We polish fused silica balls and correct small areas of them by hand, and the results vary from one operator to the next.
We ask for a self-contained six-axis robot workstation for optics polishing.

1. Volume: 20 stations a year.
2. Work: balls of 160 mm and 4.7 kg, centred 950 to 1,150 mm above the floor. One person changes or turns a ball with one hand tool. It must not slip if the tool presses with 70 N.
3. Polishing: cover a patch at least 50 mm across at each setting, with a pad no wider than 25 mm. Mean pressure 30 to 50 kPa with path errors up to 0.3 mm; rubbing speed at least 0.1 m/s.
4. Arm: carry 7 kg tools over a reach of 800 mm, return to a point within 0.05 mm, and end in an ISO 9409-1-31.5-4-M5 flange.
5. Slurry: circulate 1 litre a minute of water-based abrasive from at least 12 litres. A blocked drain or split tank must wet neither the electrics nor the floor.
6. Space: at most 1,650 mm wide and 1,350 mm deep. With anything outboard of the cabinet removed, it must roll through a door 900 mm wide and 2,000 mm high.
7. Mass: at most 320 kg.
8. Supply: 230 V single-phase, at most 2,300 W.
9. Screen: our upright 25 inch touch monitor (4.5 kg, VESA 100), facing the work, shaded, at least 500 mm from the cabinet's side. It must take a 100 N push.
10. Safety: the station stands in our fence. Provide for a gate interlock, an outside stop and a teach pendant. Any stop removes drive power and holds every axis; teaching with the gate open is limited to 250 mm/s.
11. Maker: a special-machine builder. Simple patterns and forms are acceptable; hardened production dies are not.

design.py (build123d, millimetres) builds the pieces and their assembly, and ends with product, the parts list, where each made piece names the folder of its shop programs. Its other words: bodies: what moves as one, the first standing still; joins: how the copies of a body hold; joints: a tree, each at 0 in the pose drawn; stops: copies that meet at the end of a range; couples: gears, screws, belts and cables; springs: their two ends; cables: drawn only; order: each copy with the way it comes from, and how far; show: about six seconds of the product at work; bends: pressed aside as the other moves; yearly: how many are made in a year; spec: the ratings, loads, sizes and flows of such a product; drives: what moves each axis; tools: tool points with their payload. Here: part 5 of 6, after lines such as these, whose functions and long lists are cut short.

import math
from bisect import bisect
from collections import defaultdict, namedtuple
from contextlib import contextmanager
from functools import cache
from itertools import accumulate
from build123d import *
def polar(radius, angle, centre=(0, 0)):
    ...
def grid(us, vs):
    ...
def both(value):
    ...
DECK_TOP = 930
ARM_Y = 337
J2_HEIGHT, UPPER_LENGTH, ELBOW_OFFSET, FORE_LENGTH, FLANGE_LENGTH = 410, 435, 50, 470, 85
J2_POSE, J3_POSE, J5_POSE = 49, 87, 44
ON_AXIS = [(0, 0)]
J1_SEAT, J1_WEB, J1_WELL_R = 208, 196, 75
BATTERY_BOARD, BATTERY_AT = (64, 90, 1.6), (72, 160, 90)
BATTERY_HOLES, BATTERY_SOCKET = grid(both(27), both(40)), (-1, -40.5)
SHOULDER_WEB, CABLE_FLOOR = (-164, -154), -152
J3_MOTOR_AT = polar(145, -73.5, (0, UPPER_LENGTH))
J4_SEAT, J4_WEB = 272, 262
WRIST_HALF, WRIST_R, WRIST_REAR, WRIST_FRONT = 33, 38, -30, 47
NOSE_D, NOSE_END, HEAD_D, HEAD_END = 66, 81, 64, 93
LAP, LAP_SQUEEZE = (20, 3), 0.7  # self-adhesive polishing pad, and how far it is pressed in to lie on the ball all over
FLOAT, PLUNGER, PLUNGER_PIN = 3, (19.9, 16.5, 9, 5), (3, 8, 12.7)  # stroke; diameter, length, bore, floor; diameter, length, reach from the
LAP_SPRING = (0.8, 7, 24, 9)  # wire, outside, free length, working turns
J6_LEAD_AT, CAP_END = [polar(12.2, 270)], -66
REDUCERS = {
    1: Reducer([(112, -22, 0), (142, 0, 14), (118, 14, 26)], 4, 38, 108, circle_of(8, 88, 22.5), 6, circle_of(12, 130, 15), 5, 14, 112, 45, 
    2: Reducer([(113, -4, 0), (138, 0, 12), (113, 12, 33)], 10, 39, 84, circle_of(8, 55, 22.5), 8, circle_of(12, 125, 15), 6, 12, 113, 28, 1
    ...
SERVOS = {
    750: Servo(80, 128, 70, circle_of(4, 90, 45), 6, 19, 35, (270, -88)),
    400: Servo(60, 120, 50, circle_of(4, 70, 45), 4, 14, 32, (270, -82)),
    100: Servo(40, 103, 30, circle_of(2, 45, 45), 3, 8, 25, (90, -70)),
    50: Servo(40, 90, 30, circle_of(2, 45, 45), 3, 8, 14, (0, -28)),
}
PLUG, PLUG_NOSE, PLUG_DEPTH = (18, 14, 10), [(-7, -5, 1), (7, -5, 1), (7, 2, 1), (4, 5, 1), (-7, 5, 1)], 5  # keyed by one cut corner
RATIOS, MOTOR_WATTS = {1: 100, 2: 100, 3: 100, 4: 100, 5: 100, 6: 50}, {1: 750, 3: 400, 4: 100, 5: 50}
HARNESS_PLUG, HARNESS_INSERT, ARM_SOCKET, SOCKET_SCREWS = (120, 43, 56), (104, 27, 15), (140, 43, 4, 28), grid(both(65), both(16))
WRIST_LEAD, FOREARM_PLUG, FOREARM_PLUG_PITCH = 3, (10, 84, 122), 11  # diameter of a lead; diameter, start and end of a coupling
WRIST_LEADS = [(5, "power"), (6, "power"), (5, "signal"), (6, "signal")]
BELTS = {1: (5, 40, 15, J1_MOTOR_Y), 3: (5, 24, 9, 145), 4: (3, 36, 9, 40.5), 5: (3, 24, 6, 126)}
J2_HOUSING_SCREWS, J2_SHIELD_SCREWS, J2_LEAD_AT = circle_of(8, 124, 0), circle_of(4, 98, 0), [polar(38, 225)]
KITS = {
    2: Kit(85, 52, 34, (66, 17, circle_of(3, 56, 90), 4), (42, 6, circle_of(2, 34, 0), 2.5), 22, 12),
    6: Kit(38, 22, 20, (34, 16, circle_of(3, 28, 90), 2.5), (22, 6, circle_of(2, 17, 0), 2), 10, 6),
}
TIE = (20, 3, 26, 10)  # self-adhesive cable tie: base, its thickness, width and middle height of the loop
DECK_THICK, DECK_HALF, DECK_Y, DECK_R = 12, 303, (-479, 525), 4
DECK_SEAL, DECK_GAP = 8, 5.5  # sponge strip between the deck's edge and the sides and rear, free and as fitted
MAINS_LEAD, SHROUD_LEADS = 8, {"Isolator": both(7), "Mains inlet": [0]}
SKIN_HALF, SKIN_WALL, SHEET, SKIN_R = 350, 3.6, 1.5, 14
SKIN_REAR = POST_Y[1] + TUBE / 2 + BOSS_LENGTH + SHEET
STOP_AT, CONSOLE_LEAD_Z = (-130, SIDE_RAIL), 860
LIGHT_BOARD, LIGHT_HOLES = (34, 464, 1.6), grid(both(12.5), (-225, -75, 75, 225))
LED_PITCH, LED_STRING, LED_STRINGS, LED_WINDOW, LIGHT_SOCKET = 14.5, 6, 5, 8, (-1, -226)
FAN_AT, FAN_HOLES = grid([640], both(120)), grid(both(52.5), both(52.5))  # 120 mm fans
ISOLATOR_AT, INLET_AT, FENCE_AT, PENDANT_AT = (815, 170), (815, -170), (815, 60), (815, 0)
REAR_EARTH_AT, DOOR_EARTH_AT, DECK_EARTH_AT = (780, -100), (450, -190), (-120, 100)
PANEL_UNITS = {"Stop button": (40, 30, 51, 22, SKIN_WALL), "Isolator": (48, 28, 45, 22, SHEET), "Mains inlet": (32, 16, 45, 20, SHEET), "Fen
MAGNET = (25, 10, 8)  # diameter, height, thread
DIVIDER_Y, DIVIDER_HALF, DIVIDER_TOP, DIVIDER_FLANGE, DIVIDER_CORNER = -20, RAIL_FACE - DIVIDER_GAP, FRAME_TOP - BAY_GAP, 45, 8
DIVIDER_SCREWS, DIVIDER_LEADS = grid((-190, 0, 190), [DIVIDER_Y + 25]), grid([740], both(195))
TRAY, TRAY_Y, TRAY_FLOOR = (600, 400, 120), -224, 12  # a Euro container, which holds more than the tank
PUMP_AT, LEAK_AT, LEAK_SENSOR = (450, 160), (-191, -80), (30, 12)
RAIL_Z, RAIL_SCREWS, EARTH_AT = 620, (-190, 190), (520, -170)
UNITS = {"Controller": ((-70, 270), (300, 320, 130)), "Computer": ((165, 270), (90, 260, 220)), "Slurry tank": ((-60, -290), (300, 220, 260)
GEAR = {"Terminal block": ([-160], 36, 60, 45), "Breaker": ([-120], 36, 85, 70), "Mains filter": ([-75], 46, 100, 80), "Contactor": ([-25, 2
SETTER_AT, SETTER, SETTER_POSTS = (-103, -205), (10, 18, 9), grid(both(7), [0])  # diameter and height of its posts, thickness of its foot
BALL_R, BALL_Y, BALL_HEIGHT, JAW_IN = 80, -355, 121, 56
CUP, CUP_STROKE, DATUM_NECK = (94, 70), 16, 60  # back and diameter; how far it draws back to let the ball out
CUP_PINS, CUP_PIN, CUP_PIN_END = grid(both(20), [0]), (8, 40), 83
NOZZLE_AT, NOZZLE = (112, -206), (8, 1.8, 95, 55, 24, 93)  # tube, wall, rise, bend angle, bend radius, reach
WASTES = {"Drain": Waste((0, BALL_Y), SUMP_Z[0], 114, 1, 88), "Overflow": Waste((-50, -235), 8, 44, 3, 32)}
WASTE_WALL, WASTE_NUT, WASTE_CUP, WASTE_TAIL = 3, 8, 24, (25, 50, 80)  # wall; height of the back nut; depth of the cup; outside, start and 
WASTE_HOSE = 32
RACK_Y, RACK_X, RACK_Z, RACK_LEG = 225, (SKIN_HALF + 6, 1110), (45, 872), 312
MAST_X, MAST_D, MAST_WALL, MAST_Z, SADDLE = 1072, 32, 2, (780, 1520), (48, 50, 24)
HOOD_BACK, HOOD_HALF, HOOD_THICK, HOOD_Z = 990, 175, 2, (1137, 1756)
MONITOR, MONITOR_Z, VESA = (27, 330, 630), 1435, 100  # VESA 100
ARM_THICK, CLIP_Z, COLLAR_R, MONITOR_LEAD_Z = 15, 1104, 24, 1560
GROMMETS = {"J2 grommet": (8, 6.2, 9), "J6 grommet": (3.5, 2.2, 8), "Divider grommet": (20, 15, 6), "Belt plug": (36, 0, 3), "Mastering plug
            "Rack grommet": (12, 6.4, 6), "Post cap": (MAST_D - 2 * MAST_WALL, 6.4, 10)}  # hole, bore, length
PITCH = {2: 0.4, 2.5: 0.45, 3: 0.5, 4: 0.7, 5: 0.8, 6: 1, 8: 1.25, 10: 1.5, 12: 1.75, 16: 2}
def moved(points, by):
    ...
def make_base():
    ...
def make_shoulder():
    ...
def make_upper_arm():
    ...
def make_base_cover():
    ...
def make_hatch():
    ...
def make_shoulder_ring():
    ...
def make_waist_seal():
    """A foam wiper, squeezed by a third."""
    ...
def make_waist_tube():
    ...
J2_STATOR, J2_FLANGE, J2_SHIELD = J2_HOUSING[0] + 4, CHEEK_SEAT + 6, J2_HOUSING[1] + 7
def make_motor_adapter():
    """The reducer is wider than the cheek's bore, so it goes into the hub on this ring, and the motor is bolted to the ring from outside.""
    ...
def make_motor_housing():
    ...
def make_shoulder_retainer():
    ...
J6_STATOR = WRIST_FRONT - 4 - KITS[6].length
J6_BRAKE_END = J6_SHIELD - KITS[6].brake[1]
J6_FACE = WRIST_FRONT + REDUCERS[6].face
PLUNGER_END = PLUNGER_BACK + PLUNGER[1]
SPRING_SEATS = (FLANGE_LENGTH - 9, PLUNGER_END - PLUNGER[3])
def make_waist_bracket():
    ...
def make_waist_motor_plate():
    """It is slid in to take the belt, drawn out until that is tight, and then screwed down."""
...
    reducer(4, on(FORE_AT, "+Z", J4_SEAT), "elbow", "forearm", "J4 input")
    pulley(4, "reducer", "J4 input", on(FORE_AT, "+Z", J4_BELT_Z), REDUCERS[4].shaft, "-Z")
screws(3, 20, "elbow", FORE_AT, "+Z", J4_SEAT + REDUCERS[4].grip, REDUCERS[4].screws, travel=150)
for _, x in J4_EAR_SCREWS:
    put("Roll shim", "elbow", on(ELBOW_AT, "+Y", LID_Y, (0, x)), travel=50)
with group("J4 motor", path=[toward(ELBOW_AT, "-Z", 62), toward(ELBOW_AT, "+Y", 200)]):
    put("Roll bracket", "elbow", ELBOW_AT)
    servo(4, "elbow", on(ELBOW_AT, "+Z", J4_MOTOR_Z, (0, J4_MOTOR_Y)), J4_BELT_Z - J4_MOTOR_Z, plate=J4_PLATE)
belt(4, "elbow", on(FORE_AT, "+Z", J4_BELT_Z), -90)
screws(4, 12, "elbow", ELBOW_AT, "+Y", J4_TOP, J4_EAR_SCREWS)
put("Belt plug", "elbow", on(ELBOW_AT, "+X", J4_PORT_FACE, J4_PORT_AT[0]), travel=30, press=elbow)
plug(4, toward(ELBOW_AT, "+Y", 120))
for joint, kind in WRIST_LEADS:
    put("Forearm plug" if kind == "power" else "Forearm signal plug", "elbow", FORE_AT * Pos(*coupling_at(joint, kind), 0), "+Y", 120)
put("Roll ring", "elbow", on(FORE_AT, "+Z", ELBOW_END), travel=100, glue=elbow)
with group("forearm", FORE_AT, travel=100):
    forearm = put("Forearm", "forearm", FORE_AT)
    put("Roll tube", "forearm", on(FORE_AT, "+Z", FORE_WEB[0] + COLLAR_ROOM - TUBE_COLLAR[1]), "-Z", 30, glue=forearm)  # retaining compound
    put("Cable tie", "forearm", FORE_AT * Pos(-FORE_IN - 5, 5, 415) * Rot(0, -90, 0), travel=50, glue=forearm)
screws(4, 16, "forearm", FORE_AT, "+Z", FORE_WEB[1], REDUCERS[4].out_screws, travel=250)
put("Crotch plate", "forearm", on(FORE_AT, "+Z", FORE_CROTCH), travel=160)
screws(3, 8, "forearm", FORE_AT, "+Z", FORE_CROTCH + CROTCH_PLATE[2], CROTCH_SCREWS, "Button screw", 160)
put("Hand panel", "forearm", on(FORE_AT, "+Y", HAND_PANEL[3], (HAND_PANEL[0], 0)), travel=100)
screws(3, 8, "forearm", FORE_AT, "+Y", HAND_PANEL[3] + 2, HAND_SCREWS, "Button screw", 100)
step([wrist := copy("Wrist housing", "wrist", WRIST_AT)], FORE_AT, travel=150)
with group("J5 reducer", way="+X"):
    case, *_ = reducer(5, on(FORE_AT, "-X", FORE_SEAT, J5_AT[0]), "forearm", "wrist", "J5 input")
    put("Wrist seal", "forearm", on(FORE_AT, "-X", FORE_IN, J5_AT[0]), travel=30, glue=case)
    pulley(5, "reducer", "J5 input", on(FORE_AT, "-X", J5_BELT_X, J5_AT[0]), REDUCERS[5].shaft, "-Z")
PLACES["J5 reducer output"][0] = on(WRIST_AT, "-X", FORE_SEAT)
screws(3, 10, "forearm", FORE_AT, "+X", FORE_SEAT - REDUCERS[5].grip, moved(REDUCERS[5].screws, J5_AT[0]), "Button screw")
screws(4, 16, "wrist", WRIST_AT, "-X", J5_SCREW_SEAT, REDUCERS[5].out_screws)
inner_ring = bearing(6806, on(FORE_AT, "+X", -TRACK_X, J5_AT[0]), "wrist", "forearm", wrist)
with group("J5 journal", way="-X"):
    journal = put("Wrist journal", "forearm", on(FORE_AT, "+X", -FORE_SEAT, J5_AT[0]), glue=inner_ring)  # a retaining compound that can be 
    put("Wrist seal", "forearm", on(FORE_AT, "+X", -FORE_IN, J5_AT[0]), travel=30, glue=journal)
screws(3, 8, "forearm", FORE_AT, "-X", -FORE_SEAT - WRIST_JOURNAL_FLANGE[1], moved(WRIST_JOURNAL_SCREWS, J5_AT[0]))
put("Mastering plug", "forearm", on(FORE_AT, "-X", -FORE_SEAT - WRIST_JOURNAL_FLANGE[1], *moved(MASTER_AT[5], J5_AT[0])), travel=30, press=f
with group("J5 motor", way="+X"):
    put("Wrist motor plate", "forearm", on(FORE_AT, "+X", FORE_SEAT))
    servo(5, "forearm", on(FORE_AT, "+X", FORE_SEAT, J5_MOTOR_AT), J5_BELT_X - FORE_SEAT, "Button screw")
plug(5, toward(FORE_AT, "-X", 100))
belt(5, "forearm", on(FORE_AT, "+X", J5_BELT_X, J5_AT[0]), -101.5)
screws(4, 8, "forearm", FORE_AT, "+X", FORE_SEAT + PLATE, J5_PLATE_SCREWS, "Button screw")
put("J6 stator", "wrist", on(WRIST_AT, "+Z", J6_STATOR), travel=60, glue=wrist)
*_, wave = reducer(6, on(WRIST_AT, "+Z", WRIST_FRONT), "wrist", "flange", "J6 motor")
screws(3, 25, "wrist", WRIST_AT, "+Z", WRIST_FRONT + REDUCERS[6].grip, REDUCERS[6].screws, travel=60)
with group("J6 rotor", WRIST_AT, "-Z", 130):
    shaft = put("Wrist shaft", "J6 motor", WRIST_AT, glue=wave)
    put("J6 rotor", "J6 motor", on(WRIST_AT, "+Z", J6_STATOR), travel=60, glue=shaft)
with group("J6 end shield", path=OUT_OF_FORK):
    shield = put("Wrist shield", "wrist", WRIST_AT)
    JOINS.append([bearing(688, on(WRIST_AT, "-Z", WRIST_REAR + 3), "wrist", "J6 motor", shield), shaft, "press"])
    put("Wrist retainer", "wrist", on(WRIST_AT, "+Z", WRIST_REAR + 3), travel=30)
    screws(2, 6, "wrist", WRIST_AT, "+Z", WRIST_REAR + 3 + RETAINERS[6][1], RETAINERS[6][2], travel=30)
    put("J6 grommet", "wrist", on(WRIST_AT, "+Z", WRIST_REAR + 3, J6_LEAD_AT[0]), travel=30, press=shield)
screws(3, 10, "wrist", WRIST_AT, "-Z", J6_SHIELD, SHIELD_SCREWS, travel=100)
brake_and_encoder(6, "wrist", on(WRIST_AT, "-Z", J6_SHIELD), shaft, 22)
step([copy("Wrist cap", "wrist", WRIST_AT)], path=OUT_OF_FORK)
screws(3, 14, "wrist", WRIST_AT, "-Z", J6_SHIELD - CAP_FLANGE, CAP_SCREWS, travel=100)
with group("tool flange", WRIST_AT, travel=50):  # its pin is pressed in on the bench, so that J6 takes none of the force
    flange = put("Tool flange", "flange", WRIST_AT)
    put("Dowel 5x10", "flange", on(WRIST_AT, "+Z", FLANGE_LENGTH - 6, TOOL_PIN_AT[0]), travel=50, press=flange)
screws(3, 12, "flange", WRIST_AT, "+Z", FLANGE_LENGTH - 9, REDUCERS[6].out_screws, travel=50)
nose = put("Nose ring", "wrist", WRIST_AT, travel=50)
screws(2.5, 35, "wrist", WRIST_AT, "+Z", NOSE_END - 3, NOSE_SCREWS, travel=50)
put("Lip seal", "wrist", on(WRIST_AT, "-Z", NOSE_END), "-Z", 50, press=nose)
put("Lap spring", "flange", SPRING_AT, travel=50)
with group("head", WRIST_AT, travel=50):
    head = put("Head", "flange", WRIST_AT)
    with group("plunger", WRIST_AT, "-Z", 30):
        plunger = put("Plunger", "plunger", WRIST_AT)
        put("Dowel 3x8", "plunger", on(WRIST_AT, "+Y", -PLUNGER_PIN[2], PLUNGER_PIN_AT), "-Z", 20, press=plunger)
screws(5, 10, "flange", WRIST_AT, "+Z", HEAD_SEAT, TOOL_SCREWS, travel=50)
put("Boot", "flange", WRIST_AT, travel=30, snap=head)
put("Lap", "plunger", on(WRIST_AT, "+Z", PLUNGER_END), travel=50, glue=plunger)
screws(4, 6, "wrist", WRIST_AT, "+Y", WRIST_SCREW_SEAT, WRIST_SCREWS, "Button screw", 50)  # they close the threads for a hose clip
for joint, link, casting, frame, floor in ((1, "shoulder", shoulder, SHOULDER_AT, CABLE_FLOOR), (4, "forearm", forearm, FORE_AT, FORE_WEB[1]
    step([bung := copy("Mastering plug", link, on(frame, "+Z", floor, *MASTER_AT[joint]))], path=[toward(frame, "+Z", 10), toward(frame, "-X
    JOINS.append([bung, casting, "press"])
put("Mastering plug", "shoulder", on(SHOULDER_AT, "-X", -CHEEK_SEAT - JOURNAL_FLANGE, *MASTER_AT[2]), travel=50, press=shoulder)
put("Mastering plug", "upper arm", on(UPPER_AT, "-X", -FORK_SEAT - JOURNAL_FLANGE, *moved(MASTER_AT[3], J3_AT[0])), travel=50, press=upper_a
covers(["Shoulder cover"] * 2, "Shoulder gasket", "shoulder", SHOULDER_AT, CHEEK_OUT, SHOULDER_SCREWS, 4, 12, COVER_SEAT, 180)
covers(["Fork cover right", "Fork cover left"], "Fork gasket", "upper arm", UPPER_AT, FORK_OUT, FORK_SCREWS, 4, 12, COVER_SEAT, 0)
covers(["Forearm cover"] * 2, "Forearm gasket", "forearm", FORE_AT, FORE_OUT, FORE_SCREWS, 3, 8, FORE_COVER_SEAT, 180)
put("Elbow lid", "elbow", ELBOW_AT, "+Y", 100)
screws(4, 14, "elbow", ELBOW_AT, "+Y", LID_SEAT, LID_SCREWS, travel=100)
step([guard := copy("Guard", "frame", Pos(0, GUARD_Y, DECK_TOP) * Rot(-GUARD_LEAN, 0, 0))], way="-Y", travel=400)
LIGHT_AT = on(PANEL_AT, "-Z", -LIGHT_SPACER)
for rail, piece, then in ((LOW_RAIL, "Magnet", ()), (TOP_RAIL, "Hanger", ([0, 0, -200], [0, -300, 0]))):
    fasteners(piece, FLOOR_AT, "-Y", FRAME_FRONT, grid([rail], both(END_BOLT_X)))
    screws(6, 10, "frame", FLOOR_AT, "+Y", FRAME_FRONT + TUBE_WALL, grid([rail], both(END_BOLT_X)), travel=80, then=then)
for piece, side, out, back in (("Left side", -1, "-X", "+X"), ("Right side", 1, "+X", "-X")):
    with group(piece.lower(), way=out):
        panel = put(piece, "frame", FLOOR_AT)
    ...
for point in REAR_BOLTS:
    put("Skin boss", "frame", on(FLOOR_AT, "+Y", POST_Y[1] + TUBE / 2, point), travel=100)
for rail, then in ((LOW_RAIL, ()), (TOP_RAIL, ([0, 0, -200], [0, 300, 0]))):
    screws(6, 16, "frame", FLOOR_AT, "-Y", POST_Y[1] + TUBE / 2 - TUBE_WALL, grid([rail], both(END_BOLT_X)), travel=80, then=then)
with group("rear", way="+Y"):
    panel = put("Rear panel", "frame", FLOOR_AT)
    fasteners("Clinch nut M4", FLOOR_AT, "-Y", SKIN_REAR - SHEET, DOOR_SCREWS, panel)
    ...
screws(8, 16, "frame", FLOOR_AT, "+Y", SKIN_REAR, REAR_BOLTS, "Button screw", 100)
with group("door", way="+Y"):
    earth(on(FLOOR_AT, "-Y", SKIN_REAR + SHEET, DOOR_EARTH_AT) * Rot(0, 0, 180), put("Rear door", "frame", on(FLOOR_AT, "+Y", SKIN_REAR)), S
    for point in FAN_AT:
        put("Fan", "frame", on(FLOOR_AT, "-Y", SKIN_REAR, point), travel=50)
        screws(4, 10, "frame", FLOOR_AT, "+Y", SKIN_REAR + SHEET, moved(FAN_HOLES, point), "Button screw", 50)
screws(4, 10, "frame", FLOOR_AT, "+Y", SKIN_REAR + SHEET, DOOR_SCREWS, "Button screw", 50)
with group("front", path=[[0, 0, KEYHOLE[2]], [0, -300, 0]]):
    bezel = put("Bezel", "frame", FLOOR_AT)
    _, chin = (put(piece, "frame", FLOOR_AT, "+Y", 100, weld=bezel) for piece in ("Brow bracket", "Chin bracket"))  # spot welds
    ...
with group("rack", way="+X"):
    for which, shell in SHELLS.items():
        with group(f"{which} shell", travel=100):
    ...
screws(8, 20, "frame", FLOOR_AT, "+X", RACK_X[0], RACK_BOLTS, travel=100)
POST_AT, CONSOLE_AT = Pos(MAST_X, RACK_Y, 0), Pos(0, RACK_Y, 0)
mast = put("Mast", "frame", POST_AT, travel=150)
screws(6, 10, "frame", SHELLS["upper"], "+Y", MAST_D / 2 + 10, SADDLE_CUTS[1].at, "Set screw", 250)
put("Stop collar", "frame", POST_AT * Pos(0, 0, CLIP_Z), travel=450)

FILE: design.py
screws(6, 8, "frame", POST_AT, "+X", MAST_D / 2 + 8, [(0, CLIP_Z + ARM_THICK / 2)], "Set screw", 50)
ARM_LEVELS = [MONITOR_Z + s * VESA / 2 for s in both(1)]
with group("console", travel=200):
    hood = put("Hood", "frame", CONSOLE_AT)
    put("Hood roof", "frame", CONSOLE_AT * Pos(0, 0, HOOD_Z[1] - HOOD_THICK), travel=50, weld=hood)
    monitor = put("Monitor", "frame", CONSOLE_AT * Pos(HOOD_BACK - HOOD_THICK, 0, 0), "-X", 350)
    for z in ARM_LEVELS:
        put("Monitor arm", "frame", POST_AT * Pos(0, 0, z - ARM_THICK / 2), "+X", 50)
    screws(4, 20, "frame", CONSOLE_AT, "+X", HOOD_BACK + 10, VESA_HOLES, travel=150)
screws(6, 10, "frame", POST_AT, "+X", MAST_D / 2 + 10, grid([0], ARM_LEVELS), "Set screw", 50)
put("Post cap", "frame", POST_AT * Pos(0, 0, MAST_Z[1]), travel=30, press=mast)
put("Console plug", "frame", on(CONSOLE_AT, "+X", HOOD_BACK - HOOD_THICK, (0, MONITOR_LEAD_Z)), travel=40, press=monitor)


# ================================================================ parts list
WHITE, ARM_PAINT, BLACK = "#f2f2f2 paint", "#dcdcdc paint", "#1c1c1c paint"
MADE = {
    ("mild steel S235", "dark grey paint"): ["Post", "Long rail", "Cross rail", "Caster plate"],
    ("mild steel S235", BLACK): ["Deck"],
    ("steel DC01", "zinc steel"): ["Floor pan", "Rear sill", "Divider", "Cleat", "Baffle", "Waist bracket", "Waist motor plate", "Elbow motor plate", "Wrist motor plate"],
    ("steel DC01", WHITE): ["Bezel", "Brow bracket", "Chin bracket", "Rear panel", "Rear door"],
    ("ABS", "#f2f2f2 plastic"): ["Left side", "Right side"],
    ("acrylic", "#303233 plastic"): ["Front panel", "Jaw lid"],
    ("acrylic", "#3fa0e0 plastic"): ["Light strip"],
    ("acrylic", "#3a3a3a clear"): ["Guard", "Kerb"],
    ("ABS", "white plastic"): ["Light spacer"],
    ("foam", "black foam"): ["Vent filter", "Lap", "Waist seal"],
    ("FR4", "green"): ["Battery board", "Light board"],
    ("aluminium A356", ARM_PAINT): ["Base", "Shoulder", "Upper arm", "Elbow", "Forearm"],
    ("PA12", ARM_PAINT): ["Base cover", "Shoulder cover", "Fork cover right", "Fork cover left", "Elbow lid", "Forearm cover"],
    ("PA12", WHITE): ["Jaw cover"],
    ("PA12", "grey paint"): ["Wrist cap"],
    ("aluminium 5052-H32", ARM_PAINT): ["Hatch", "Crotch plate"],
    ("aluminium 5052-H32", "#e6e6e6 paint"): ["Hood", "Hood roof"],
    ("foam", "#d0d0d0 rubber"): ["Shoulder gasket", "Fork gasket", "Forearm gasket"],
    ("rubber NBR", "black rubber"): ["Shoulder ring", "Elbow ring", "Roll ring", "Wrist seal"],
    ("rubber EPDM", "black rubber"): ["Boot"],
    ("stainless steel 304", "stainless steel"): ["Roll shim", "Shoulder retainer", "Wrist retainer", "Tank screen"],
    ("aluminium 6061-T6", "aluminium"): ["Journal", "Wrist journal", "Motor housing", "End shield", "Wrist shield", "Roll bracket", "Roll tube", "Skin boss", "Rack boss", "Upright", "Monitor arm", "Stop collar"],
    ("aluminium 6061-T6", "chrome"): ["Wrist housing"],
    ("aluminium 6063-T6", BLACK): ["Rib", "Mast rib", "Foot bar"],
    ("stainless steel 303", "stainless steel"): ["Hanger"],
    ("aluminium 6061-T6", BLACK): ["Rack rim", "End bar", "Upper end plate", "Lower end plate", "Saddle"],
    ("acetal (POM)", "white plastic"): ["Waist tube", "Cup", "Datum cup", "Ball rest"],
    ("phosphor bronze", "bronze"): ["Plunger"],
    ("steel C45", "steel"): ["Shoulder shaft", "Wrist shaft", "Motor adapter"],
    ("stainless steel 303", "chrome"): ["Tool flange", "Nose ring", "Head"],
    ("stainless steel 304", "polished stainless steel"): ["Handle", "Nozzle", "Rack rod", "Guide rod", "Mast"],
}
for (material, finish), names in MADE.items():
    PIECES |= {name: {"folder": name.lower().replace(" ", "_"), "material": material, "finish": finish} for name in names}


def bought(piece, name, finish, material, grams, threads=(), **more):
    PIECES[piece] = {"bought": name, "finish": finish, "material": material, "grams": grams, **({"threads": list(threads)} if threads else {}), **more}


def male(m, start, end, pitch=None):
    return [{"male": True, "d": m, "pitch": pitch or PITCH[m], "from": [0, 0, start], "to": [0, 0, end]}]


for joint, size, grams in ((1, "32 hollow", (1900, 1000, 250)), (2, "32", (1700, 1100, 100)), (3, "25", (950, 500, 50)), (4, "17 hollow", (440, 220, 60)), (5, "14", (170, 150, 4)), (6, "14 flat", (250, 80, 15))):
    name, unit = f"strain wave reducer size {size}, {RATIOS[joint]}:1, sealed, with crossed roller bearing and input bearing", REDUCERS[joint]
    bought(f"J{joint} reducer case", name, "blackened steel", "steel", grams[0])
    bought(f"J{joint} reducer output", name, "steel", "steel", grams[1], female(unit.out_screws, unit.out_m, *output_thread(joint)))
    bought(f"J{joint} reducer input", name, "steel", "steel", grams[2])
for joint, newton_metres, grams in ((1, 2.4, (2600, 300)), (3, 1.3, (1450, 150)), (4, 0.32, (590, 40)), (5, 0.16, (500, 30))):
    size, (pitch, teeth, width, centres) = SERVOS[MOTOR_WATTS[joint]], BELTS[joint]
    name = f"AC servo motor {MOTOR_WATTS[joint]} W 200 V {newton_metres} Nm with tapped flange, shaft {size.shaft} x {size.reach}, 24 V brake and absolute encoder"
    bought(f"J{joint} motor case", name, "black paint", "aluminium", grams[0], female(size.screws, size.m, 0, -SERVO_THREAD - 1))
    bought(f"J{joint} motor shaft", name, "steel", "steel", grams[1])
    bought(f"J{joint} belt", f"timing belt {2 * centres + pitch * teeth:.0f}-{pitch}M-{width}", "black rubber", "rubber", round(centres * width / 80))
    for which, bore, flanges in (("motor", size.shaft, "one flange"), ("reducer", REDUCERS[joint].shaft, "two flanges")):
        r, depth, half = pulley_size(joint)
        grams = round(math.pi * (r * r - bore * bore / 4) * 2 * half * 0.0027)
        bought(f"J{joint} {which} pulley", f"timing pulley {pitch}M, {teeth} teeth, bore {bore}, {flanges}", "aluminium", "aluminium", grams, female(ON_AXIS, SET_SCREWS[joint][0], bore / 2, r - depth, "X"))
for joint, motor, hold, grams in ((2, "85 mm, 750 W 2.3 Nm", 3, (560, 200, 380, 25, 15, 4)), (6, "38 mm, 50 W 0.16 Nm at 3000 rpm, 6000 rpm at most", 0.25, (70, 25, 80, 6, 5, 2))):
    kit = KITS[joint]
    bought(f"J{joint} stator", f"frameless servo motor {motor}", "copper", "steel", grams[0])
    bought(f"J{joint} rotor", f"frameless servo motor {motor}", "steel", "steel", grams[1])
    bought(f"J{joint} brake", f"spring-applied brake 24 V {hold} Nm with splined hub", "blackened steel", "steel", grams[2], female(kit.encoder[2], kit.encoder[3], kit.brake[1], kit.brake[1] - 6))
    bought(f"J{joint} brake disc", f"spring-applied brake 24 V {hold} Nm with splined hub", "steel", "steel", grams[3])
    bought(f"J{joint} encoder", f"multi-turn absolute encoder {kit.encoder[0]} mm, 20 bit, 3.6 V backup", "green plastic", "plastic", grams[4])
    bought(f"J{joint} encoder disc", f"multi-turn absolute encoder {kit.encoder[0]} mm, 20 bit, 3.6 V backup", "steel", "steel", grams[5])
for number, grams in ((6812, (70, 35)), (6806, (18, 8))):
    bought(f"Bearing {number} outer ring", f"sealed ball bearing {number}", "steel", "steel", grams[0])
    bought(f"Bearing {number} inner ring", f"sealed ball bearing {number}", "steel", "steel", grams[1])
for number in (6902, 688):
    PIECES |= {f"Bearing {number} {ring} ring": {"bought": f"BEARING {number} 2RS C3"} for ring in ("outer", "inner")}
PIECES |= {"Earth stud": {"bought": "STUD M6x16"}, "Nut M6": {"bought": "ISO4032 M6"}, "Insert M3x4": {"bought": "INSERT M3x4"}, "Thin nut M10": {"bought": "ISO4035 M10"}, "Cover magnet": {"bought": "MAGNET 10x3"}}
PIECES |= {f"Dowel {size}": {"bought": f"ISO2338 {size}"} for size in ("8x20", "8x40", "5x10", "3x8")}
for piece in ("Screw M5x10", "Screw M2.5x35", "Screw M3x8", "Screw M3x10", "Screw M3x14", "Button screw M3x6", "Button screw M3x8", "Button screw M3x10", "Button screw M3x20", "Button screw M4x6", "Button screw M4x20",
              "Screw M5x35", "Set screw M12x30", "Dowel 8x40", "Dowel 5x10", "Dowel 3x8"):
    PIECES[piece] = {"bought": PIECES[piece]["bought"] + " A2", "finish": "stainless steel"}  # splashed with slurry
PIECES |= {f"Clinch nut M{m}": {"bought": f"CLINCH M{m}"} for m in CLINCH}
bought("Motor plug", "keyed hybrid plug for motor, brake and encoder: 4 power poles 250 V, 6 A lasting and 20 A peak, and 9 signal poles 2 A", "black plastic", "plastic", 6)
CONNECTOR = "size 24B, modular: 24 power poles 16 A, 75 signal poles 4 A"
bought("Harness plug", f"keyed heavy-duty plug with cord grip, {CONNECTOR}", "grey paint", "aluminium", 420)
bought("Forearm plug", "keyed push-pull coupling 10 mm, 4 poles, 250 V 7 A", "black plastic", "plastic", 8)
bought("Forearm signal plug", "keyed push-pull coupling 10 mm, 9 poles, 50 V 2 A", "black plastic", "plastic", 8)
bought("Lap spring", "stainless compression spring {} x {} x {} free, {} working turns, 1.7 N/mm".format(*LAP_SPRING), "stainless steel", "stainless steel", 0.8)
bought("Lip seal", "shaft seal 40 x 52 x 5 FKM", "black rubber", "rubber", 8)
bought("Hand panel", "tool connector with four air ports and two signal sockets", "grey plastic", "plastic", 30)
bought("Caster", "levelling caster 250 kg", "#e4e4e4 paint", "aluminium", 800)
bought("Caster pad", "levelling caster 250 kg", "black rubber", "steel", 250)
bought("Caster wheel", "levelling caster 250 kg", "black plastic", "nylon", 60)
bought("Rack foot", "levelling foot M10, 50 mm", "black plastic", "steel", 70, male(10, *FOOT_STUD))
bought("Ball", "coated fused silica ball, 160 mm", "chrome", "glass", 4700, prop=True)
bought("Controller", "six-axis robot controller 230 V 2 kW with drives, two-channel inputs for safe torque off and safely limited speed, safety-rated axis and space limits, and separate 24 V supplies for logic and brakes", "grey paint", "steel", 8300,
       female(unit_feet("Controller"), 6, 0, UNIT_THREAD) + female(moved(SOCKET_SCREWS, (0, ARM_Y)), 4, CONTROL_TOP - BAY, CONTROL_TOP - BAY - UNIT_THREAD))
for piece, name, finish, grams in (("Computer", "industrial computer 24 V 60 W", "black paint", 4000), ("Slurry pump", "peristaltic pump 24 V 30 W with speed input and pulsation damper, to 1.2 l/min", "blue paint", 2200)):
    bought(piece, name, finish, "steel", grams, female(unit_feet(piece), 6, 0, UNIT_THREAD))
bought("Slurry tank", "polypropylene tank 15 l with filler cap, dip tube and filter", "white plastic", "plastic", 2300)
bought("Tray", "polypropylene Euro container 600 x 400 x 120, 22 l", "grey plastic", "plastic", 1300)
bought("Leak sensor", "leak sensor 24 V, IP67", "black plastic", "plastic", 20)

for piece, name, finish, grams in (("Terminal block", "rail terminal block 16 A with earth terminal", "grey plastic", 80), ("Breaker", "two-pole circuit breaker 230 V 16 A with 30 mA residual current trip", "white plastic", 220),
                                   ("Mains filter", "mains filter 230 V 16 A", "zinc steel", 500), ("Contactor", "contactor 230 V 16 A, coil 24 V, with a mirror contact and a make contact 24 V 6 A", "grey plastic", 350),
                                   ("Safety relay", "configurable two-channel safety relay 24 V with monitored reset, 16 inputs and 8 safe outputs 2 A", "yellow plastic", 260), ("Power supply", "power supply 230 V to 24 V 10 A", "aluminium", 1000),
                                   ("Fuse block", "eight-way electronic fuse 24 V, 1 to 6 A", "grey plastic", 130)):
    bought(piece, name, finish, "plastic", grams)
bought("Magnet", "sealed pot magnet 25 mm with M6 thread, 80 N", "zinc steel", "steel", 32, female(ON_AXIS, 6, 0, MAGNET[2]))
bought("Earth lug", "ring terminal M6 for 2.5 mm2", "tin", "copper", 2)
bought("Earth lock washer", "serrated lock washer DIN 6798 M6", "zinc steel", "steel", 0.4)
bought("Cable tie", "cable tie on a self-adhesive base", "white plastic", "nylon", 2)
for piece, (hole, bore, length) in GROMMETS.items():
    bought(piece, f"push-in grommet for a {hole} mm hole, " + (f"bore {bore}" if bore else "blind"), "black rubber", "rubber", round((hole**2 - bore**2) * (length + 3) / 1000, 1))
bought("Mounting rail", "top-hat rail EN 60715 35 x 7.5", "zinc steel", "steel", 150)
bought("Fan", "filter fan 120 mm 24 V 4 W", "black plastic", "plastic", 160, female(FAN_HOLES, 4, 0, 12))
bought("Console plug", "keyed plug for picture, touch and 24 V", "black plastic", "plastic", 6)
bought("Tool setter", "touch sensor 24 V, IP67", "black plastic", "plastic", 30)
bought("Arm socket", f"heavy-duty panel connector {CONNECTOR}", "grey paint", "aluminium", 350)
for piece, name, grams in (("Drain", "3 1/2 inch sink waste with back nut and 25 mm hose tail", (260, 110)), ("Overflow", "tank connector 32 mm with back nut and 25 mm hose tail", (120, 40))):
    waste = WASTES[piece]
    bought(f"{piece} fitting", name, "stainless steel", "stainless steel", grams[0], male(waste.body, 0, -WASTE_CUP, 2))
    bought(f"{piece} nut", name, "stainless steel", "stainless steel", grams[1], [male(waste.body, 0, WASTE_NUT, 2)[0] | {"male": False}])
bought("Drain basket", "lift-out strainer basket for a 3 1/2 inch sink waste", "stainless steel", "stainless steel", 85)
bought("Deck seal", f"self-adhesive closed-cell EPDM sponge strip {DECK_THICK} x {DECK_SEAL}", "black foam", "foam", 35)
for piece in SHROUD_LEADS:
    bought(f"{piece} shroud", f"push-on terminal boot for the {piece.lower()}, 250 V, IP54", "black rubber", "rubber", 16)
bought("Nozzle fitting", f"compression fitting M16 for {NOZZLE[0]} mm tube", "stainless steel", "stainless steel", 40, male(16, 0, DECK_THICK))
bought("Monitor", "25 inch touch monitor 24 V 30 W, VESA 100", "#222826 plastic", "plastic", 4500, female(VESA_HOLES, 4, 0, -MONITOR_THREAD, "X"))
for piece, name, finish in (("Stop button", "emergency stop button 22 mm, two channels", "red plastic"), ("Isolator", "lockable main switch 230 V 20 A", "red plastic"), ("Mains inlet", "M20 panel inlet 230 V 16 A with earth", "blue plastic"),
                            ("Fence socket", "M16 panel socket, 19 poles, for the gate's interlock, stop button, reset button and mode key", "black plastic"),
                            ("Pendant socket", "M16 panel socket, 14 poles, for the teach pendant with two-channel enabling switch and stop button", "black plastic")):
    *_, neck, panel = PANEL_UNITS[piece]
    bought(piece, name, finish, "plastic", 40 if neck > 16 else 12, male(neck, 0, -panel - 12, 1.5))
    bought(f"{piece} nut", name, "black plastic", "plastic", 40, [male(neck, -panel, -panel - 15, 1.5)[0] | {"male": False}])


# ================================================================ axes, drives and ratings
AXES = {  # fixed link, moving link, place of the axis, range from the zero pose, pose, rated and peak N m, degrees a second
    1: ("frame", "shoulder", on(BASE_AT, "+Z", J1_SEAT + 20), (-240, 240), 0, 178, 433, 288),
    2: ("shoulder", "upper arm", on(SHOULDER_AT, "+X", 0), (-110, 130), J2_POSE, 178, 433, 288),
    3: ("upper arm", "elbow", on(ELBOW_AT, "+X", 0), (0, 162), J3_POSE, 87, 204, 336),
    4: ("elbow", "forearm", on(FORE_AT, "+Z", J4_SEAT + 15), (-200, 200), 0, 24, 70, 337),
    5: ("forearm", "wrist", on(WRIST_AT, "+X", 0), (-120, 120), J5_POSE, 10, 36, 360),
    6: ("wrist", "flange", on(WRIST_AT, "+Z", J6_FACE - 8), None, 0, 3.7, 12, 720),  # no cable crosses J6, so it spins the lap without end
}  # These speeds are for short moves. J1 to J3 run as fast as their reducers allow: 4800 rpm into size 32, and 5600 into size 25
# While J6 spins on, the controller limits it to 345 degrees a second: 2875 rpm at a motor rated for 3000 and a reducer rated for 3500


def hinge(name, fixed, moving, place, **more):
    return {"name": name, "type": "hinge", "on": fixed, "moves": moving, "at": spot(place, 0, 0, 0), "axis": toward(place, "+Z"), **more}


JOINTS, COUPLES, DRIVES = [], [], []
for joint, (fixed, moving, place, travel, pose, rated, peak, speed) in AXES.items():
    name = f"J{joint}"
    wave = f"{name} input" if joint in BELTS else f"{name} motor"
    JOINTS += [hinge(name, fixed, moving, place, **({"range": [end - pose for end in travel]} if travel else {})), hinge(wave, fixed, wave, Location(Plane(PLACES[f"{name} reducer input"][0].position, z_dir=toward(place, "+Z"))))]
    COUPLES.append({"follows": wave, "drive": name, "ratio": -RATIOS[joint], "between": [f"{name} reducer input-1", f"{name} reducer output-1"], "unit": True})
    if joint in BELTS:
        JOINTS.append(hinge(f"{name} motor", fixed, f"{name} motor", PLACES[f"{name} motor shaft"][0]))
        COUPLES.append({"follows": f"{name} motor", "drive": wave, "between": [f"{name} motor pulley-1", f"{name} reducer pulley-1"], "belt": f"{name} belt-1"})
    motor = [f"{name} {part}-1" for part in (("motor case", "motor shaft") if joint in BELTS else ("stator", "rotor"))]
    DRIVES.append({"joint": name, "by": motor, "rated": rated, "peak": peak, "speed": speed, "brake": True})
CUP_AT, SCREW_TURN = spot(HOLDER_AT, CUP[0], 0, BALL_HEIGHT), round(360 * CUP_STROKE / PITCH[12], 1)
JOINTS += [
    {"name": "lap float", "type": "slide", "on": "flange", "moves": "plunger", "at": spot(WRIST_AT, 0, 0, HEAD_END), "axis": toward(WRIST_AT, "-Z"), "range": [0, FLOAT]},
    {"name": "pressure screw", "type": "screw", "on": "frame", "moves": "pressure screw", "at": CUP_AT, "axis": WAYS["+X"], "pitch": PITCH[12], "range": [0, SCREW_TURN]},
    {"name": "cup", "type": "slide", "on": "frame", "moves": "cup", "at": CUP_AT, "axis": WAYS["+X"], "range": [0, CUP_STROKE], "after": {"pressure screw": SCREW_TURN}, "holds_by": ["Set screw M12x30-1", "Cup-1"]},
]
STOPS = [{"joint": "lap float", "at": 0, "between": ["Dowel 3x8-1", "Head-1"]}, {"joint": "lap float", "at": FLOAT, "between": ["Dowel 3x8-1", "Tool flange-1"]},
         {"joint": "cup", "at": 0, "between": ["Cup-1", "Ball-1"]}, {"joint": "cup", "at": CUP_STROKE, "between": ["Cup-1", "Upright-1"]}]
SPRINGS = [{"copy": "Lap spring-1", "from": ["flange", spot(WRIST_AT, 0, 0, SPRING_SEATS[0])], "to": ["plunger", spot(WRIST_AT, 0, 0, SPRING_SEATS[1])]}]


def cable(d, *runs, finish="black rubber"):
    """A cable along corner points, given link by link as (body, frame, points); every bend has 3.3 diameters of radius."""
    points = [(body, Vector(spot(frame, *p))) for body, frame, local in runs for p in local]
    ways = [(b - a).normalized() for (_, a), (_, b) in zip(points, points[1:])]
    through = [(*points[0], ways[0])]
    for (body, p), come, go in zip(points[1:], ways, ways[1:]):
        reach = 3.3 * d * math.tan(math.radians(come.get_angle(go)) / 2)
        through += [(body, p - come * reach, come), (body, p + go * reach, go)] if reach > 0.5 else [(body, p, come)]
    through.append((*points[-1], ways[-1]))
    return {"d": d, "finish": finish, "through": [[body, [round(v, 2) for v in p], [round(v, 4) for v in way]] for body, p, way in through]}


def fixed(d, *points, finish="black rubber"):
    return cable(d, ("frame", FLOOR_AT, points), finish=finish)


def hanging(x, y):
    """From the plug up through the deck, in a slack bow: the J1 twist spreads over these 770, and draws the bow in."""
    return "frame", BASE_AT, [(x, y, PLUG_TOP), (x, y, PLUG_TOP + 60), (x - 70, y, PLUG_TOP / 2), (x, y, -70), (x, y, 60)]


def harness(last, lane, kind="power"):
    """The way of one motor's lead from the socket through every joint before it; lane is its place across the bundle."""
    runs = [hanging(0, lane),
            ("shoulder", SHOULDER_AT, [(0, lane, FLOOR_RUN), (-107, lane, FLOOR_RUN), (-107, lane, 0)]),
            ("upper arm", UPPER_AT, [(-29, lane, 0), (-29, lane, 105)])]
    if last == 3:
        return [*runs, ("upper arm", UPPER_AT, [(-29, 12, 170), (-10, J3_MOTOR_AT[0], 215)]), ("upper arm", PLUGS[3], [(0, 0, PLUG[2])])]
    across = lane - 3
    runs += [("upper arm", UPPER_AT, [(-29, 30 + across, 195), (-95, 30 + across, 325), (-95, across, 385), (-95, across, UPPER_LENGTH)]), ("elbow", ELBOW_AT, [(-12, across, 0), (-12, across, 40)])]
    if last == 4:
        return [*runs, ("elbow", PLUGS[4], [(30, 0, PLUG[2] / 2), (PLUG[0] / 2, 0, PLUG[2] / 2)])]
    x, y = coupling_at(last, kind)
    side, up = math.copysign(2, x), 2 if y else -2
    runs.append(("elbow", FORE_AT, [(x, y, FOREARM_PLUG[1] - 12), (x, y, FOREARM_PLUG[2] + 5), (side, 14 + up, 170), (side, up, 205)]))
    if last == 5:
        return [*runs, ("forearm", FORE_AT, [(side, up, 318)]), ("forearm", PLUGS[5], [(up, -PLUG[1] / 2, PLUG[2] / 2 + up)])]
    end = [(-26, -up, 0), (*J6_LEAD_AT[0], 0), J6_SLEEVE_END] if y else [(-13.5, -up, 0), (-13.5, -up, J6_STATOR)]
    return [*runs, ("forearm", FORE_AT, [(side, up, 320), (-49.5, 10 - up, 360 + 2 * up), (-49.5, -up, FORE_LENGTH)]), ("wrist", WRIST_AT, end)]


def to_j2(d, x, y, *end):
    return cable(d, hanging(x, y), ("shoulder", SHOULDER_AT, [(x, y, FLOOR_RUN), *end]))


def terminal(name, side, number=0, shift=0, row=0):
    """Where a wire enters a unit on the rail, from above (1) or below (-1)."""
    places, _, height, _ = GEAR[name]
    return places[number] + shift, DIVIDER_Y + 25 + 15 * row, RAIL_Z + side * height / 2


def to_lug(number):
    return [spot(PLACES["Earth lug"][number], EARTH_LUG[2] + lead, 0, 3) for lead in (14, 0)]


def jumper(d, a, b, z, finish):
    return fixed(d, a, (*a[:2], z), (*b[:2], z), b, finish=finish)


def feed(d, start, z, *rest, finish="black rubber"):
    return fixed(d, start, (*start[:2], z), *rest, finish=finish)


# Supply rails
#   230 V 16 A: inlet, isolator, terminal block, breaker with 30 mA trip, filter; then the power supply, and both contactors in series to the controller's drives.
#   Earth: its own wire to divider, deck, rear panel and door; a core of each motor's cable earths the link that carries the motor.
#   24 V 10 A: power supply to fuse block; 3 A to the safety relay, which feeds coils and pump, 2 A to the controller's logic, 1 A to each fan, 5 A to the computer,
#   which feeds monitor and light board, and 3 A through the make contacts of both contactors in series to the controller's brake supply.
#   3.6 V: battery board to the harness plug, for the encoders' turn counters.
# Drivers and inputs
#   J1 to J6 motors (200 V; 17, 17, 10, 3, 3 and 3 A peak), their 24 V brakes and their encoders: the controller's six drives, by the arm socket.
#   Each axis has 4 power cores (three phases, earth) and 9 signal cores (brake 2, encoder supply 2, data 2, backup 2, screen), of loose fluoropolymer wire
#   in braided sleeves, made for torsion. J1, J3 and J4 have one lead each; the J2 brake and encoder have their own. J5 and J6 have a power lead with a
#   4-pole 7 A coupling and a signal lead with a 9-pole one, keyed differently for each axis.
#   Two-channel inputs of the safety relay: the stop button; by the fence socket the gate's interlock, a second stop button and the mode key;
#   by the pendant socket the three-position enabling switch and the pendant's stop button. Single inputs: the reset button, and the contactors' mirror contacts in series.
#   Its outputs: each contactor's coil, the pump, and two channels each to the controller's safe torque off and safely limited speed.
#   A stop drops them all; either contactor cuts both the drives and the brakes' 24 V, so the brakes set whatever the controller does.
#   With the key at automatic, the gate must be shut. At teach, the enabling switch stands in for the gate only while it is held at its middle position,
#   and the tool is held to 250 mm/s; letting go or squeezing through is a stop.
#   The low guard stops splashes only: the station stands in a fence, and the controller keeps the arm off deck, holder and console.
#   The only reset button is on the box outside the gate; the monitor can neither reset nor start.
#   Gate box and pendant belong to the site, like the fence, and are left out
#   Tool setter, leak sensor and the pendant's keys and screen: inputs of the controller. The computer sets the pump's speed, and stops it at a leak or an overflow.
#   The console's lead is drawn in from the monitor by its other plug, which is round and 10 across.
#   The lap needs neither air nor signals, so the lines to the hand panel are left out
#   Each cable has all the cores of its circuit. The leads of the J2 and J6 drives and of the fans have in-line plugs that are not drawn
FLOOR_RUN, PLUG_TOP = CABLE_FLOOR + TIE[3], CONTROL_TOP + ARM_SOCKET[3] + HARNESS_PLUG[2] - DECK_TOP
REAR_IN, SOCKET_IN = (SKIN_REAR - SHEET - PANEL_UNITS[name][2] for name in ("Isolator", "Fence socket"))
CONTROL_X, PC_X, PC_TOP = UNITS["Controller"][0][0], UNITS["Computer"][0][0], BAY + UNITS["Computer"][1][2]

PUMP_X, PUMP_Y, PUMP_TOP = PUMP_AT[1], DIVIDER_Y - 80, PUMP_AT[0] + UNITS["Slurry pump"][1][0] / 2
TANK_Y, TANK_TOP = UNITS["Slurry tank"][0][1], BAY + TRAY_FLOOR + UNITS["Slurry tank"][1][2]
LEAD_Z, LEAD_X = DIVIDER_LEADS[1]
RELAY_FRONT = (GEAR["Safety relay"][0][0], DIVIDER_BACK + GEAR["Safety relay"][3], RAIL_Z)
J6_SLEEVE_END = (*J6_LEAD_AT[0], WRIST_REAR + 5)  # the bare cores of the signal lead go on through the grommet
TAIL_END, SPILL_AT = DECK_TOP - WASTE_TAIL[2], (LEAK_AT[0] + 35, LEAK_AT[1])
SWITCH_IN, SWITCH_OUT = (ISOLATOR_AT[1] + x for x in SHROUD_LEADS["Isolator"])
NOZZLE_MOUTH = along(NOZZLE_TIP, NOZZLE_KNEE, 5)
LIGHT_PLUG = spot(LIGHT_AT, 0, LIGHT_SOCKET[1], LIGHT_BOARD[2])
CABLES = [
    cable(6, ("frame", BASE_AT, [(-22, 16, PLUG_TOP), (-22, 16, 60)]), ("frame", PLUGS[1], [(0, 0, 60), (0, 0, PLUG[2])])),
    *(cable(1.5, ("frame", BASE_AT, [(22, 9 + pin, PLUG_TOP), (22, 9 + pin, 50 + pin), (36, 105, 50 + pin), (43, 120, 50 + pin)]), ("frame", BATTERY_PLACE, [(pin, BATTERY_SOCKET[1], 22), (pin, BATTERY_SOCKET[1], BATTERY_BOARD[2])]), finish=finish)
      for pin, finish in ((-1, "red rubber"), (1, "black rubber"))),
    to_j2(6, 8, -4, (112, -14, FLOOR_RUN), (112, -14, -70), (112, *J2_LEAD_AT[0]), (J2_STATOR + KITS[2].length, *J2_LEAD_AT[0])),
    to_j2(3, 7, 3, (103, 3, FLOOR_RUN), (103, 3, -KITS[2].brake[0] / 2)),
    to_j2(3, 7, 7, (113, 7, FLOOR_RUN), (113, 7, -20)),
    *(cable(d, *harness(joint, lane)) for joint, d, lane in ((3, 6, -9.5), (4, 4, -4))),
    *(cable(WRIST_LEAD, *harness(joint, k * (WRIST_LEAD + 0.4), kind)) for k, (joint, kind) in enumerate(WRIST_LEADS)),
    cable(2, ("wrist", WRIST_AT, [J6_SLEEVE_END, (*J6_LEAD_AT[0], J6_BRAKE_END - 4)])),
    fixed(MAINS_LEAD, (INLET_AT[1], REAR_IN, INLET_AT[0]), (INLET_AT[1], 420, INLET_AT[0]), (SWITCH_IN, 420, ISOLATOR_AT[0]), (SWITCH_IN, REAR_IN, ISOLATOR_AT[0])),
    feed(MAINS_LEAD, terminal("Terminal block", 1, 0, -8), 760, (SWITCH_OUT, 380, 760), (SWITCH_OUT, 460, ISOLATOR_AT[0]), (SWITCH_OUT, REAR_IN, ISOLATOR_AT[0])),
    fixed(3, terminal("Terminal block", -1, 0, -10), (EARTH_AT[1], DIVIDER_Y + 25, 575), *to_lug(0), finish="green rubber"),
    feed(3, terminal("Terminal block", 1, 0, 14), 820, (DECK_EARTH_AT[0] - 70, DECK_EARTH_AT[1], 900), *to_lug(1), finish="green rubber"),
    feed(3, terminal("Terminal block", 1, 0, 8), 845, (REAR_EARTH_AT[1], REAR_IN, 845), *to_lug(2), finish="green rubber"),
    feed(3, terminal("Terminal block", -1, 0, 10), 480, (-200, 300, 400), (DOOR_EARTH_AT[1], REAR_IN, 530), *to_lug(3), finish="green rubber"),
    jumper(5, terminal("Terminal block", -1, 0, 0), terminal("Breaker", -1), 550, "brown rubber"),
    jumper(5, terminal("Breaker", 1), terminal("Mains filter", 1), 700, "brown rubber"),
    jumper(5, terminal("Mains filter", -1, 0, 10), terminal("Contactor", -1), 545, "brown rubber"),
    jumper(5, terminal("Contactor", 1), terminal("Contactor", 1, 1), 690, "brown rubber"),
    jumper(5, terminal("Mains filter", -1, 0, -10), terminal("Power supply", -1, 0, -20), 520, "brown rubber"),
    feed(8, terminal("Contactor", -1, 1), 470, (CONTROL_X, 160, 470), (CONTROL_X, 160, CONTROL_TOP)),
    jumper(5, terminal("Power supply", -1, 0, 15), terminal("Fuse block", -1, 0, -10), 535, "blue rubber"),
    jumper(3, terminal("Fuse block", 1, 0, -10), terminal("Safety relay", 1, 0, 8), 705, "blue rubber"),
    jumper(3, terminal("Safety relay", -1, 0, -7), terminal("Contactor", -1, 1, 14), 555, "blue rubber"),
    jumper(3, terminal("Safety relay", -1), terminal("Contactor", -1, 0, 14), 535, "blue rubber"),
    feed(4, terminal("Safety relay", -1, 0, 7), 500, (20, 190, 450), (20, 190, CONTROL_TOP)),
    feed(4, terminal("Fuse block", -1), 470, (60, 150, 470), (60, 150, CONTROL_TOP), finish="blue rubber"),
    jumper(3, terminal("Fuse block", 1, 0, -10, 1), terminal("Contactor", 1, 1, 14, 1), 720, "blue rubber"),
    jumper(3, terminal("Contactor", -1, 1, 14, 1), terminal("Contactor", -1, 0, 14, 1), 560, "blue rubber"),
    feed(4, terminal("Contactor", 1, 0, 14, 1), 700, (-11, 130, 700), (-11, 130, CONTROL_TOP), finish="blue rubber"),
    feed(4, terminal("Safety relay", 1), 770, (LEAD_X - 4, 50, LEAD_Z), (LEAD_X - 4, -70, LEAD_Z), (320, STOP_AT[0], LEAD_Z), (320, STOP_AT[0], STOP_AT[1] - 17)),
    feed(6, terminal("Safety relay", 1, 0, -7), FENCE_AT[0] + 20, (FENCE_AT[1], 440, FENCE_AT[0] + 20), (FENCE_AT[1], 490, FENCE_AT[0]), (FENCE_AT[1], SOCKET_IN, FENCE_AT[0])),
    feed(5, terminal("Safety relay", 1, 0, -16), 790, (PENDANT_AT[1] + 5, 420, 790), (PENDANT_AT[1] + 5, 480, PENDANT_AT[0]), (PENDANT_AT[1] + 5, SOCKET_IN, PENDANT_AT[0])),
    feed(5, (PENDANT_AT[1] - 5, 400, CONTROL_TOP), 600, (PENDANT_AT[1] - 5, 470, PENDANT_AT[0]), (PENDANT_AT[1] - 5, SOCKET_IN, PENDANT_AT[0])),
    feed(4, (-LEAD_X - 4, 220, CONTROL_TOP), LEAD_Z, (-LEAD_X - 4, SETTER_AT[1], LEAD_Z), (*SETTER_AT, 830), (*SETTER_AT, DECK_TOP)),
    feed(4, (LEAK_AT[0], 140, CONTROL_TOP), LEAD_Z, (*LEAK_AT, LEAD_Z), (*LEAK_AT, BAY + TRAY_FLOOR + LEAK_SENSOR[1])),
    feed(5, terminal("Fuse block", -1, 0, 8), 500, (PC_X, 170, 500), (PC_X, 170, PC_TOP)),
    *(feed(3, terminal("Fuse block", 1, 0, 8 * k), 730, (100 + 8 * k, 480, 730), (x, SKIN_REAR - 14, 730), (x, SKIN_REAR - 14, z + 60)) for k, (z, x) in enumerate(FAN_AT)),
    fixed(5, (PC_X, 300, PC_TOP), (PC_X, 300, 480), (40, 260, 480), (40, 260, CONTROL_TOP)),
    fixed(4, RELAY_FRONT, (RELAY_FRONT[0], 130, RAIL_Z), (LEAD_X + 4, 110, LEAD_Z), (LEAD_X + 4, -50, LEAD_Z), (LEAD_X + 4, -50, PUMP_TOP), finish="blue rubber"),
    feed(3, (LEAD_X, 150, PC_TOP), LEAD_Z - 4, (LEAD_X, -62, LEAD_Z - 4), (LEAD_X, -62, PUMP_TOP)),
    feed(3, (LEAD_X, 170, PC_TOP), LEAD_Z + 4.5, (LEAD_X, -200, LEAD_Z + 4.5), (232, -230, 600), (215, -480, 400), (110, -500, 270), (0, -520, LIGHT_PLUG[2]), LIGHT_PLUG),
    fixed(6, (PC_X, RACK_Y, PC_TOP), (PC_X, RACK_Y, CONSOLE_LEAD_Z - 6), (330, RACK_Y, CONSOLE_LEAD_Z), (MAST_X - 50, RACK_Y, CONSOLE_LEAD_Z), (MAST_X + 6, RACK_Y, CONSOLE_LEAD_Z - 6),
          (MAST_X + 6, RACK_Y, CLIP_Z), (MAST_X, RACK_Y, MONITOR_Z), (MAST_X, RACK_Y, MONITOR_LEAD_Z), (HOOD_BACK - HOOD_THICK + PLUG[2], RACK_Y, MONITOR_LEAD_Z)),
    feed(10, (60, TANK_Y, TANK_TOP), PUMP_TOP + 60, (PUMP_X - 30, PUMP_Y, PUMP_TOP + 60), (PUMP_X - 30, PUMP_Y, PUMP_TOP), finish="white silicone"),
    feed(12, (PUMP_X + 10, PUMP_Y, PUMP_TOP), 620, (*NOZZLE_AT, 760), (*NOZZLE_AT, DECK_TOP - NOZZLE_STEM), finish="white silicone"),
    fixed(WASTE_HOSE, (*WASTES["Drain"].at, TAIL_END), (*WASTES["Drain"].at, TANK_TOP - 2), finish="white silicone"),
    feed(WASTE_HOSE, (*WASTES["Overflow"].at, TAIL_END), 780, (*SPILL_AT, 560), (*SPILL_AT, BAY + TRAY_FLOOR + 15), finish="white silicone"),
]


def aimed(point, normal, spin, pressed=0):
    """The joint values that set the lap's face on a point, square to a normal, with its plunger pressed in so far."""
    x, y, z = point - SHOULDER_AT.position + normal * (PLUNGER_END + LAP[1] - pressed)
    out, fore = math.hypot(x, y), math.hypot(FORE_LENGTH, ELBOW_OFFSET)
    bend = math.acos((out**2 + z**2 - UPPER_LENGTH**2 - fore**2) / (2 * UPPER_LENGTH * fore))
    lift = math.atan2(out, z) - math.atan2(fore * math.sin(bend), UPPER_LENGTH + fore * math.cos(bend))
    j1, j2, j3 = map(math.degrees, (math.atan2(x, -y), lift, bend + math.atan2(ELBOW_OFFSET, FORE_LENGTH)))
    tool = (Rot(-j2 - j3, 0, 0) * Rot(0, 0, -j1) * Pos(-normal)).position
    j4, j5 = map(math.degrees, (math.atan2(tool.X, -tool.Y), math.acos(tool.Z)))
    side = (Rot(0, 0, j1) * Rot(j2 + j3, 0, 0) * Rot(0, 0, j4) * Rot(j5, 0, 0) * Pos(1, 0, 0)).position
    j6 = spin + math.degrees(math.atan2(side.Y, side.X))  # takes out the twist that the arm adds
    return {f"J{k}": round(value, 2) for k, value in enumerate((j1, j2 - J2_POSE, j3 - J3_POSE, j4, j5 - J5_POSE, j6), 1)} | {"lap float": pressed}


def polishing(lean, heading, spin, gap=-LAP_SQUEEZE, pressed=FLOAT / 2):
    """On the ball, at a lean from its top toward a heading."""
    normal = Vector(*polar(math.sin(math.radians(lean)), heading), math.cos(math.radians(lean)))
    return aimed(HOLDER_AT.position + Vector(0, 0, BALL_HEIGHT) + normal * (BALL_R + gap), normal, spin, pressed)


def gauging(gap):
    return aimed(Vector(*SETTER_AT, DECK_TOP + SETTER[1] + gap), Vector(0, 0, 1), SPUN)


# One pass: down on the pole, round in circles that all cross it, lift off, touch the tool setter, swing clear, and back.
# The arm does the rubbing: it leads the lap at 0.12 m/s all the way. J6 only turns it slowly, so that it wears evenly
LEAN, CIRCLES, KNOTS, PACE, SPUN = 14, 8, 8, 120, 90  # greatest lean; circles, and points on each; mm a second; how far the lap turns in a pass
ROSETTE = [(LEAN * math.sin(math.pi * k / KNOTS), 180 * k / KNOTS - 360 * k / (KNOTS * CIRCLES)) for k in range(KNOTS * CIRCLES + 1)]
SHOW = [
    {"move": polishing(0, 0, 0, pressed=0), "seconds": 0.7},
    {"move": polishing(0, 0, 0), "seconds": 0.1, "steady": True},
    *({"move": polishing(*b, SPUN * k / (KNOTS * CIRCLES)), "seconds": round(BALL_R * math.radians(math.dist(polar(*a), polar(*b))) / PACE, 3), "steady": True} for k, (a, b) in enumerate(zip(ROSETTE, ROSETTE[1:]), 1)),
    {"move": polishing(0, 0, SPUN, gap=70, pressed=0), "seconds": 0.5},
    *({"move": gauging(gap), "seconds": 0.5} for gap in (220, 0, 220)),
    {"move": {"J1": -55, "J2": -30, "J3": 5, "J4": 80, "J5": 20}, "seconds": 0.9},
    {"move": {f"J{joint}": 0 for joint in AXES}, "seconds": 0.9},
]

if __name__ == "__main__":
    assembly = Compound(children=[
        *[place * make_post() for place in PLACES["Post"]],  # Post
        *[place * make_caster_plate() for place in PLACES["Caster plate"]],  # Caster plate
        *[place * make_long_rail() for place in PLACES["Long rail"]],  # Long rail
        *[place * make_cross_rail() for place in PLACES["Cross rail"]],  # Cross rail
        *[place * make_caster() for place in PLACES["Caster"]],  # Caster
        *[place * make_caster_pad() for place in PLACES["Caster pad"]],  # Caster pad
        *[place * make_caster_wheel() for place in PLACES["Caster wheel"]],  # Caster wheel
        *[place * make_floor_pan() for place in PLACES["Floor pan"]],  # Floor pan
        *[place * make_divider() for place in PLACES["Divider"]],  # Divider
        *[place * make_baffle() for place in PLACES["Baffle"]],  # Baffle
        *[place * make_cleat() for place in PLACES["Cleat"]],  # Cleat
        *[place * make_rear_sill() for place in PLACES["Rear sill"]],  # Rear sill
        *[place * make_earth_stud() for place in PLACES["Earth stud"]],  # Earth stud
        *[place * make_earth_lug() for place in PLACES["Earth lug"]],  # Earth lug
        *[place * make_lock_washer() for place in PLACES["Earth lock washer"]],  # Earth lock washer
        *[place * make_grommet("Divider grommet") for place in PLACES["Divider grommet"]],  # Divider grommet
        *[place * make_din_rail() for place in PLACES["Mounting rail"]],  # Mounting rail
        *[place * make_gear("Terminal block") for place in PLACES["Terminal block"]],  # Terminal block
        *[place * make_gear("Breaker") for place in PLACES["Breaker"]],  # Breaker
        *[place * make_gear("Mains filter") for place in PLACES["Mains filter"]],  # Mains filter
        *[place * make_gear("Contactor") for place in PLACES["Contactor"]],  # Contactor
        *[place * make_gear("Safety relay") for place in PLACES["Safety relay"]],  # Safety relay
        *[place * make_gear("Power supply") for place in PLACES["Power supply"]],  # Power supply
        *[place * make_gear("Fuse block") for place in PLACES["Fuse block"]],  # Fuse block
        *[place * make_unit("Controller") for place in PLACES["Controller"]],  # Controller
        *[place * make_unit("Computer") for place in PLACES["Computer"]],  # Computer
        *[place * make_unit("Slurry tank") for place in PLACES["Slurry tank"]],  # Slurry tank
        *[place * make_unit("Slurry pump") for place in PLACES["Slurry pump"]],  # Slurry pump
        *[place * make_tray() for place in PLACES["Tray"]],  # Tray
        *[place * make_leak_sensor() for place in PLACES["Leak sensor"]],  # Leak sensor
        *[place * make_tank_screen() for place in PLACES["Tank screen"]],  # Tank screen
        *[place * make_deck() for place in PLACES["Deck"]],  # Deck
        *[place * make_arm_socket() for place in PLACES["Arm socket"]],  # Arm socket
        *[place * make_waste("Drain") for place in PLACES["Drain fitting"]],  # Drain fitting
        *[place * make_waste_nut("Drain") for place in PLACES["Drain nut"]],  # Drain nut
        *[place * make_drain_basket() for place in PLACES["Drain basket"]],  # Drain basket
        *[place * make_waste("Overflow") for place in PLACES["Overflow fitting"]],  # Overflow fitting
        *[place * make_waste_nut("Overflow") for place in PLACES["Overflow nut"]],  # Overflow nut
        *[place * make_deck_seal() for place in PLACES["Deck seal"]],  # Deck seal
        *[place * make_shroud("Isolator") for place in PLACES["Isolator shroud"]],  # Isolator shroud
        *[place * make_shroud("Mains inlet") for place in PLACES["Mains inlet shroud"]],  # Mains inlet shroud
        *[place * make_nozzle_fitting() for place in PLACES["Nozzle fitting"]],  # Nozzle fitting
        *[place * make_handle() for place in PLACES["Handle"]],  # Handle
        *[place * make_upright() for place in PLACES["Upright"]],  # Upright
        *[place * make_cup() for place in PLACES["Cup"]],  # Cup
        *[place * make_datum_cup() for place in PLACES["Datum cup"]],  # Datum cup
        *[place * make_ball_rest() for place in PLACES["Ball rest"]],  # Ball rest
        *[place * make_dowel(*CUP_PIN) for place in PLACES["Dowel 8x40"]],  # Dowel 8x40
        *[place * make_cover_magnet() for place in PLACES["Cover magnet"]],  # Cover magnet
        *[place * make_ball() for place in PLACES["Ball"]],  # Ball
        *[place * make_jaw_cover() for place in PLACES["Jaw cover"]],  # Jaw cover
        *[place * make_insert() for place in PLACES["Insert M3x4"]],  # Insert M3x4
        *[place * make_jaw_lid() for place in PLACES["Jaw lid"]],  # Jaw lid
        *[place * make_tool_setter() for place in PLACES["Tool setter"]],  # Tool setter
        *[place * make_nozzle() for place in PLACES["Nozzle"]],  # Nozzle
        *[place * make_harness_plug() for place in PLACES["Harness plug"]],  # Harness plug
        *[place * make_dowel(8, 20) for place in PLACES["Dowel 8x20"]],  # Dowel 8x20
        *[place * make_base() for place in PLACES["Base"]],  # Base
        *[place * make_reducer_case(1) for place in PLACES["J1 reducer case"]],  # J1 reducer case
        *[place * make_reducer_output(1) for place in PLACES["J1 reducer output"]],  # J1 reducer output
        *[place * make_reducer_input(1) for place in PLACES["J1 reducer input"]],  # J1 reducer input
        *[place * make_pulley(1, REDUCERS[1].shaft) for place in PLACES["J1 reducer pulley"]],  # J1 reducer pulley
        *[place * make_waist_bracket() for place in PLACES["Waist bracket"]],  # Waist bracket
        *[place * make_waist_motor_plate() for place in PLACES["Waist motor plate"]],  # Waist motor plate
        *[place * make_servo_case(MOTOR_WATTS[1]) for place in PLACES["J1 motor case"]],  # J1 motor case
        *[place * make_servo_shaft(MOTOR_WATTS[1]) for place in PLACES["J1 motor shaft"]],  # J1 motor shaft
        *[place * make_pulley(1, SERVOS[MOTOR_WATTS[1]].shaft, (-1,)) for place in PLACES["J1 motor pulley"]],  # J1 motor pulley
        *[place * make_motor_plug() for place in PLACES["Motor plug"]],  # Motor plug
        *[place * make_belt(1) for place in PLACES["J1 belt"]],  # J1 belt
        *[place * make_base_cover() for place in PLACES["Base cover"]],  # Base cover
        *[place * make_battery_board() for place in PLACES["Battery board"]],  # Battery board
        *[place * make_waist_seal() for place in PLACES["Waist seal"]],  # Waist seal
        *[place * make_waist_tube() for place in PLACES["Waist tube"]],  # Waist tube
        *[place * make_shoulder() for place in PLACES["Shoulder"]],  # Shoulder
        *[place * make_cable_tie() for place in PLACES["Cable tie"]],  # Cable tie
        *[place * make_hatch() for place in PLACES["Hatch"]],  # Hatch
        *[place * make_upper_arm() for place in PLACES["Upper arm"]],  # Upper arm
        *[place * make_shoulder_ring() for place in PLACES["Shoulder ring"]],  # Shoulder ring
        *[place * make_motor_housing() for place in PLACES["Motor housing"]],  # Motor housing
        *[place * make_motor_adapter() for place in PLACES["Motor adapter"]],  # Motor adapter
        *[place * make_shoulder_retainer() for place in PLACES["Shoulder retainer"]],  # Shoulder retainer
        *[place * make_stator(2) for place in PLACES["J2 stator"]],  # J2 stator
        *[place * make_reducer_case(2) for place in PLACES["J2 reducer case"]],  # J2 reducer case
        *[place * make_reducer_output(2) for place in PLACES["J2 reducer output"]],  # J2 reducer output
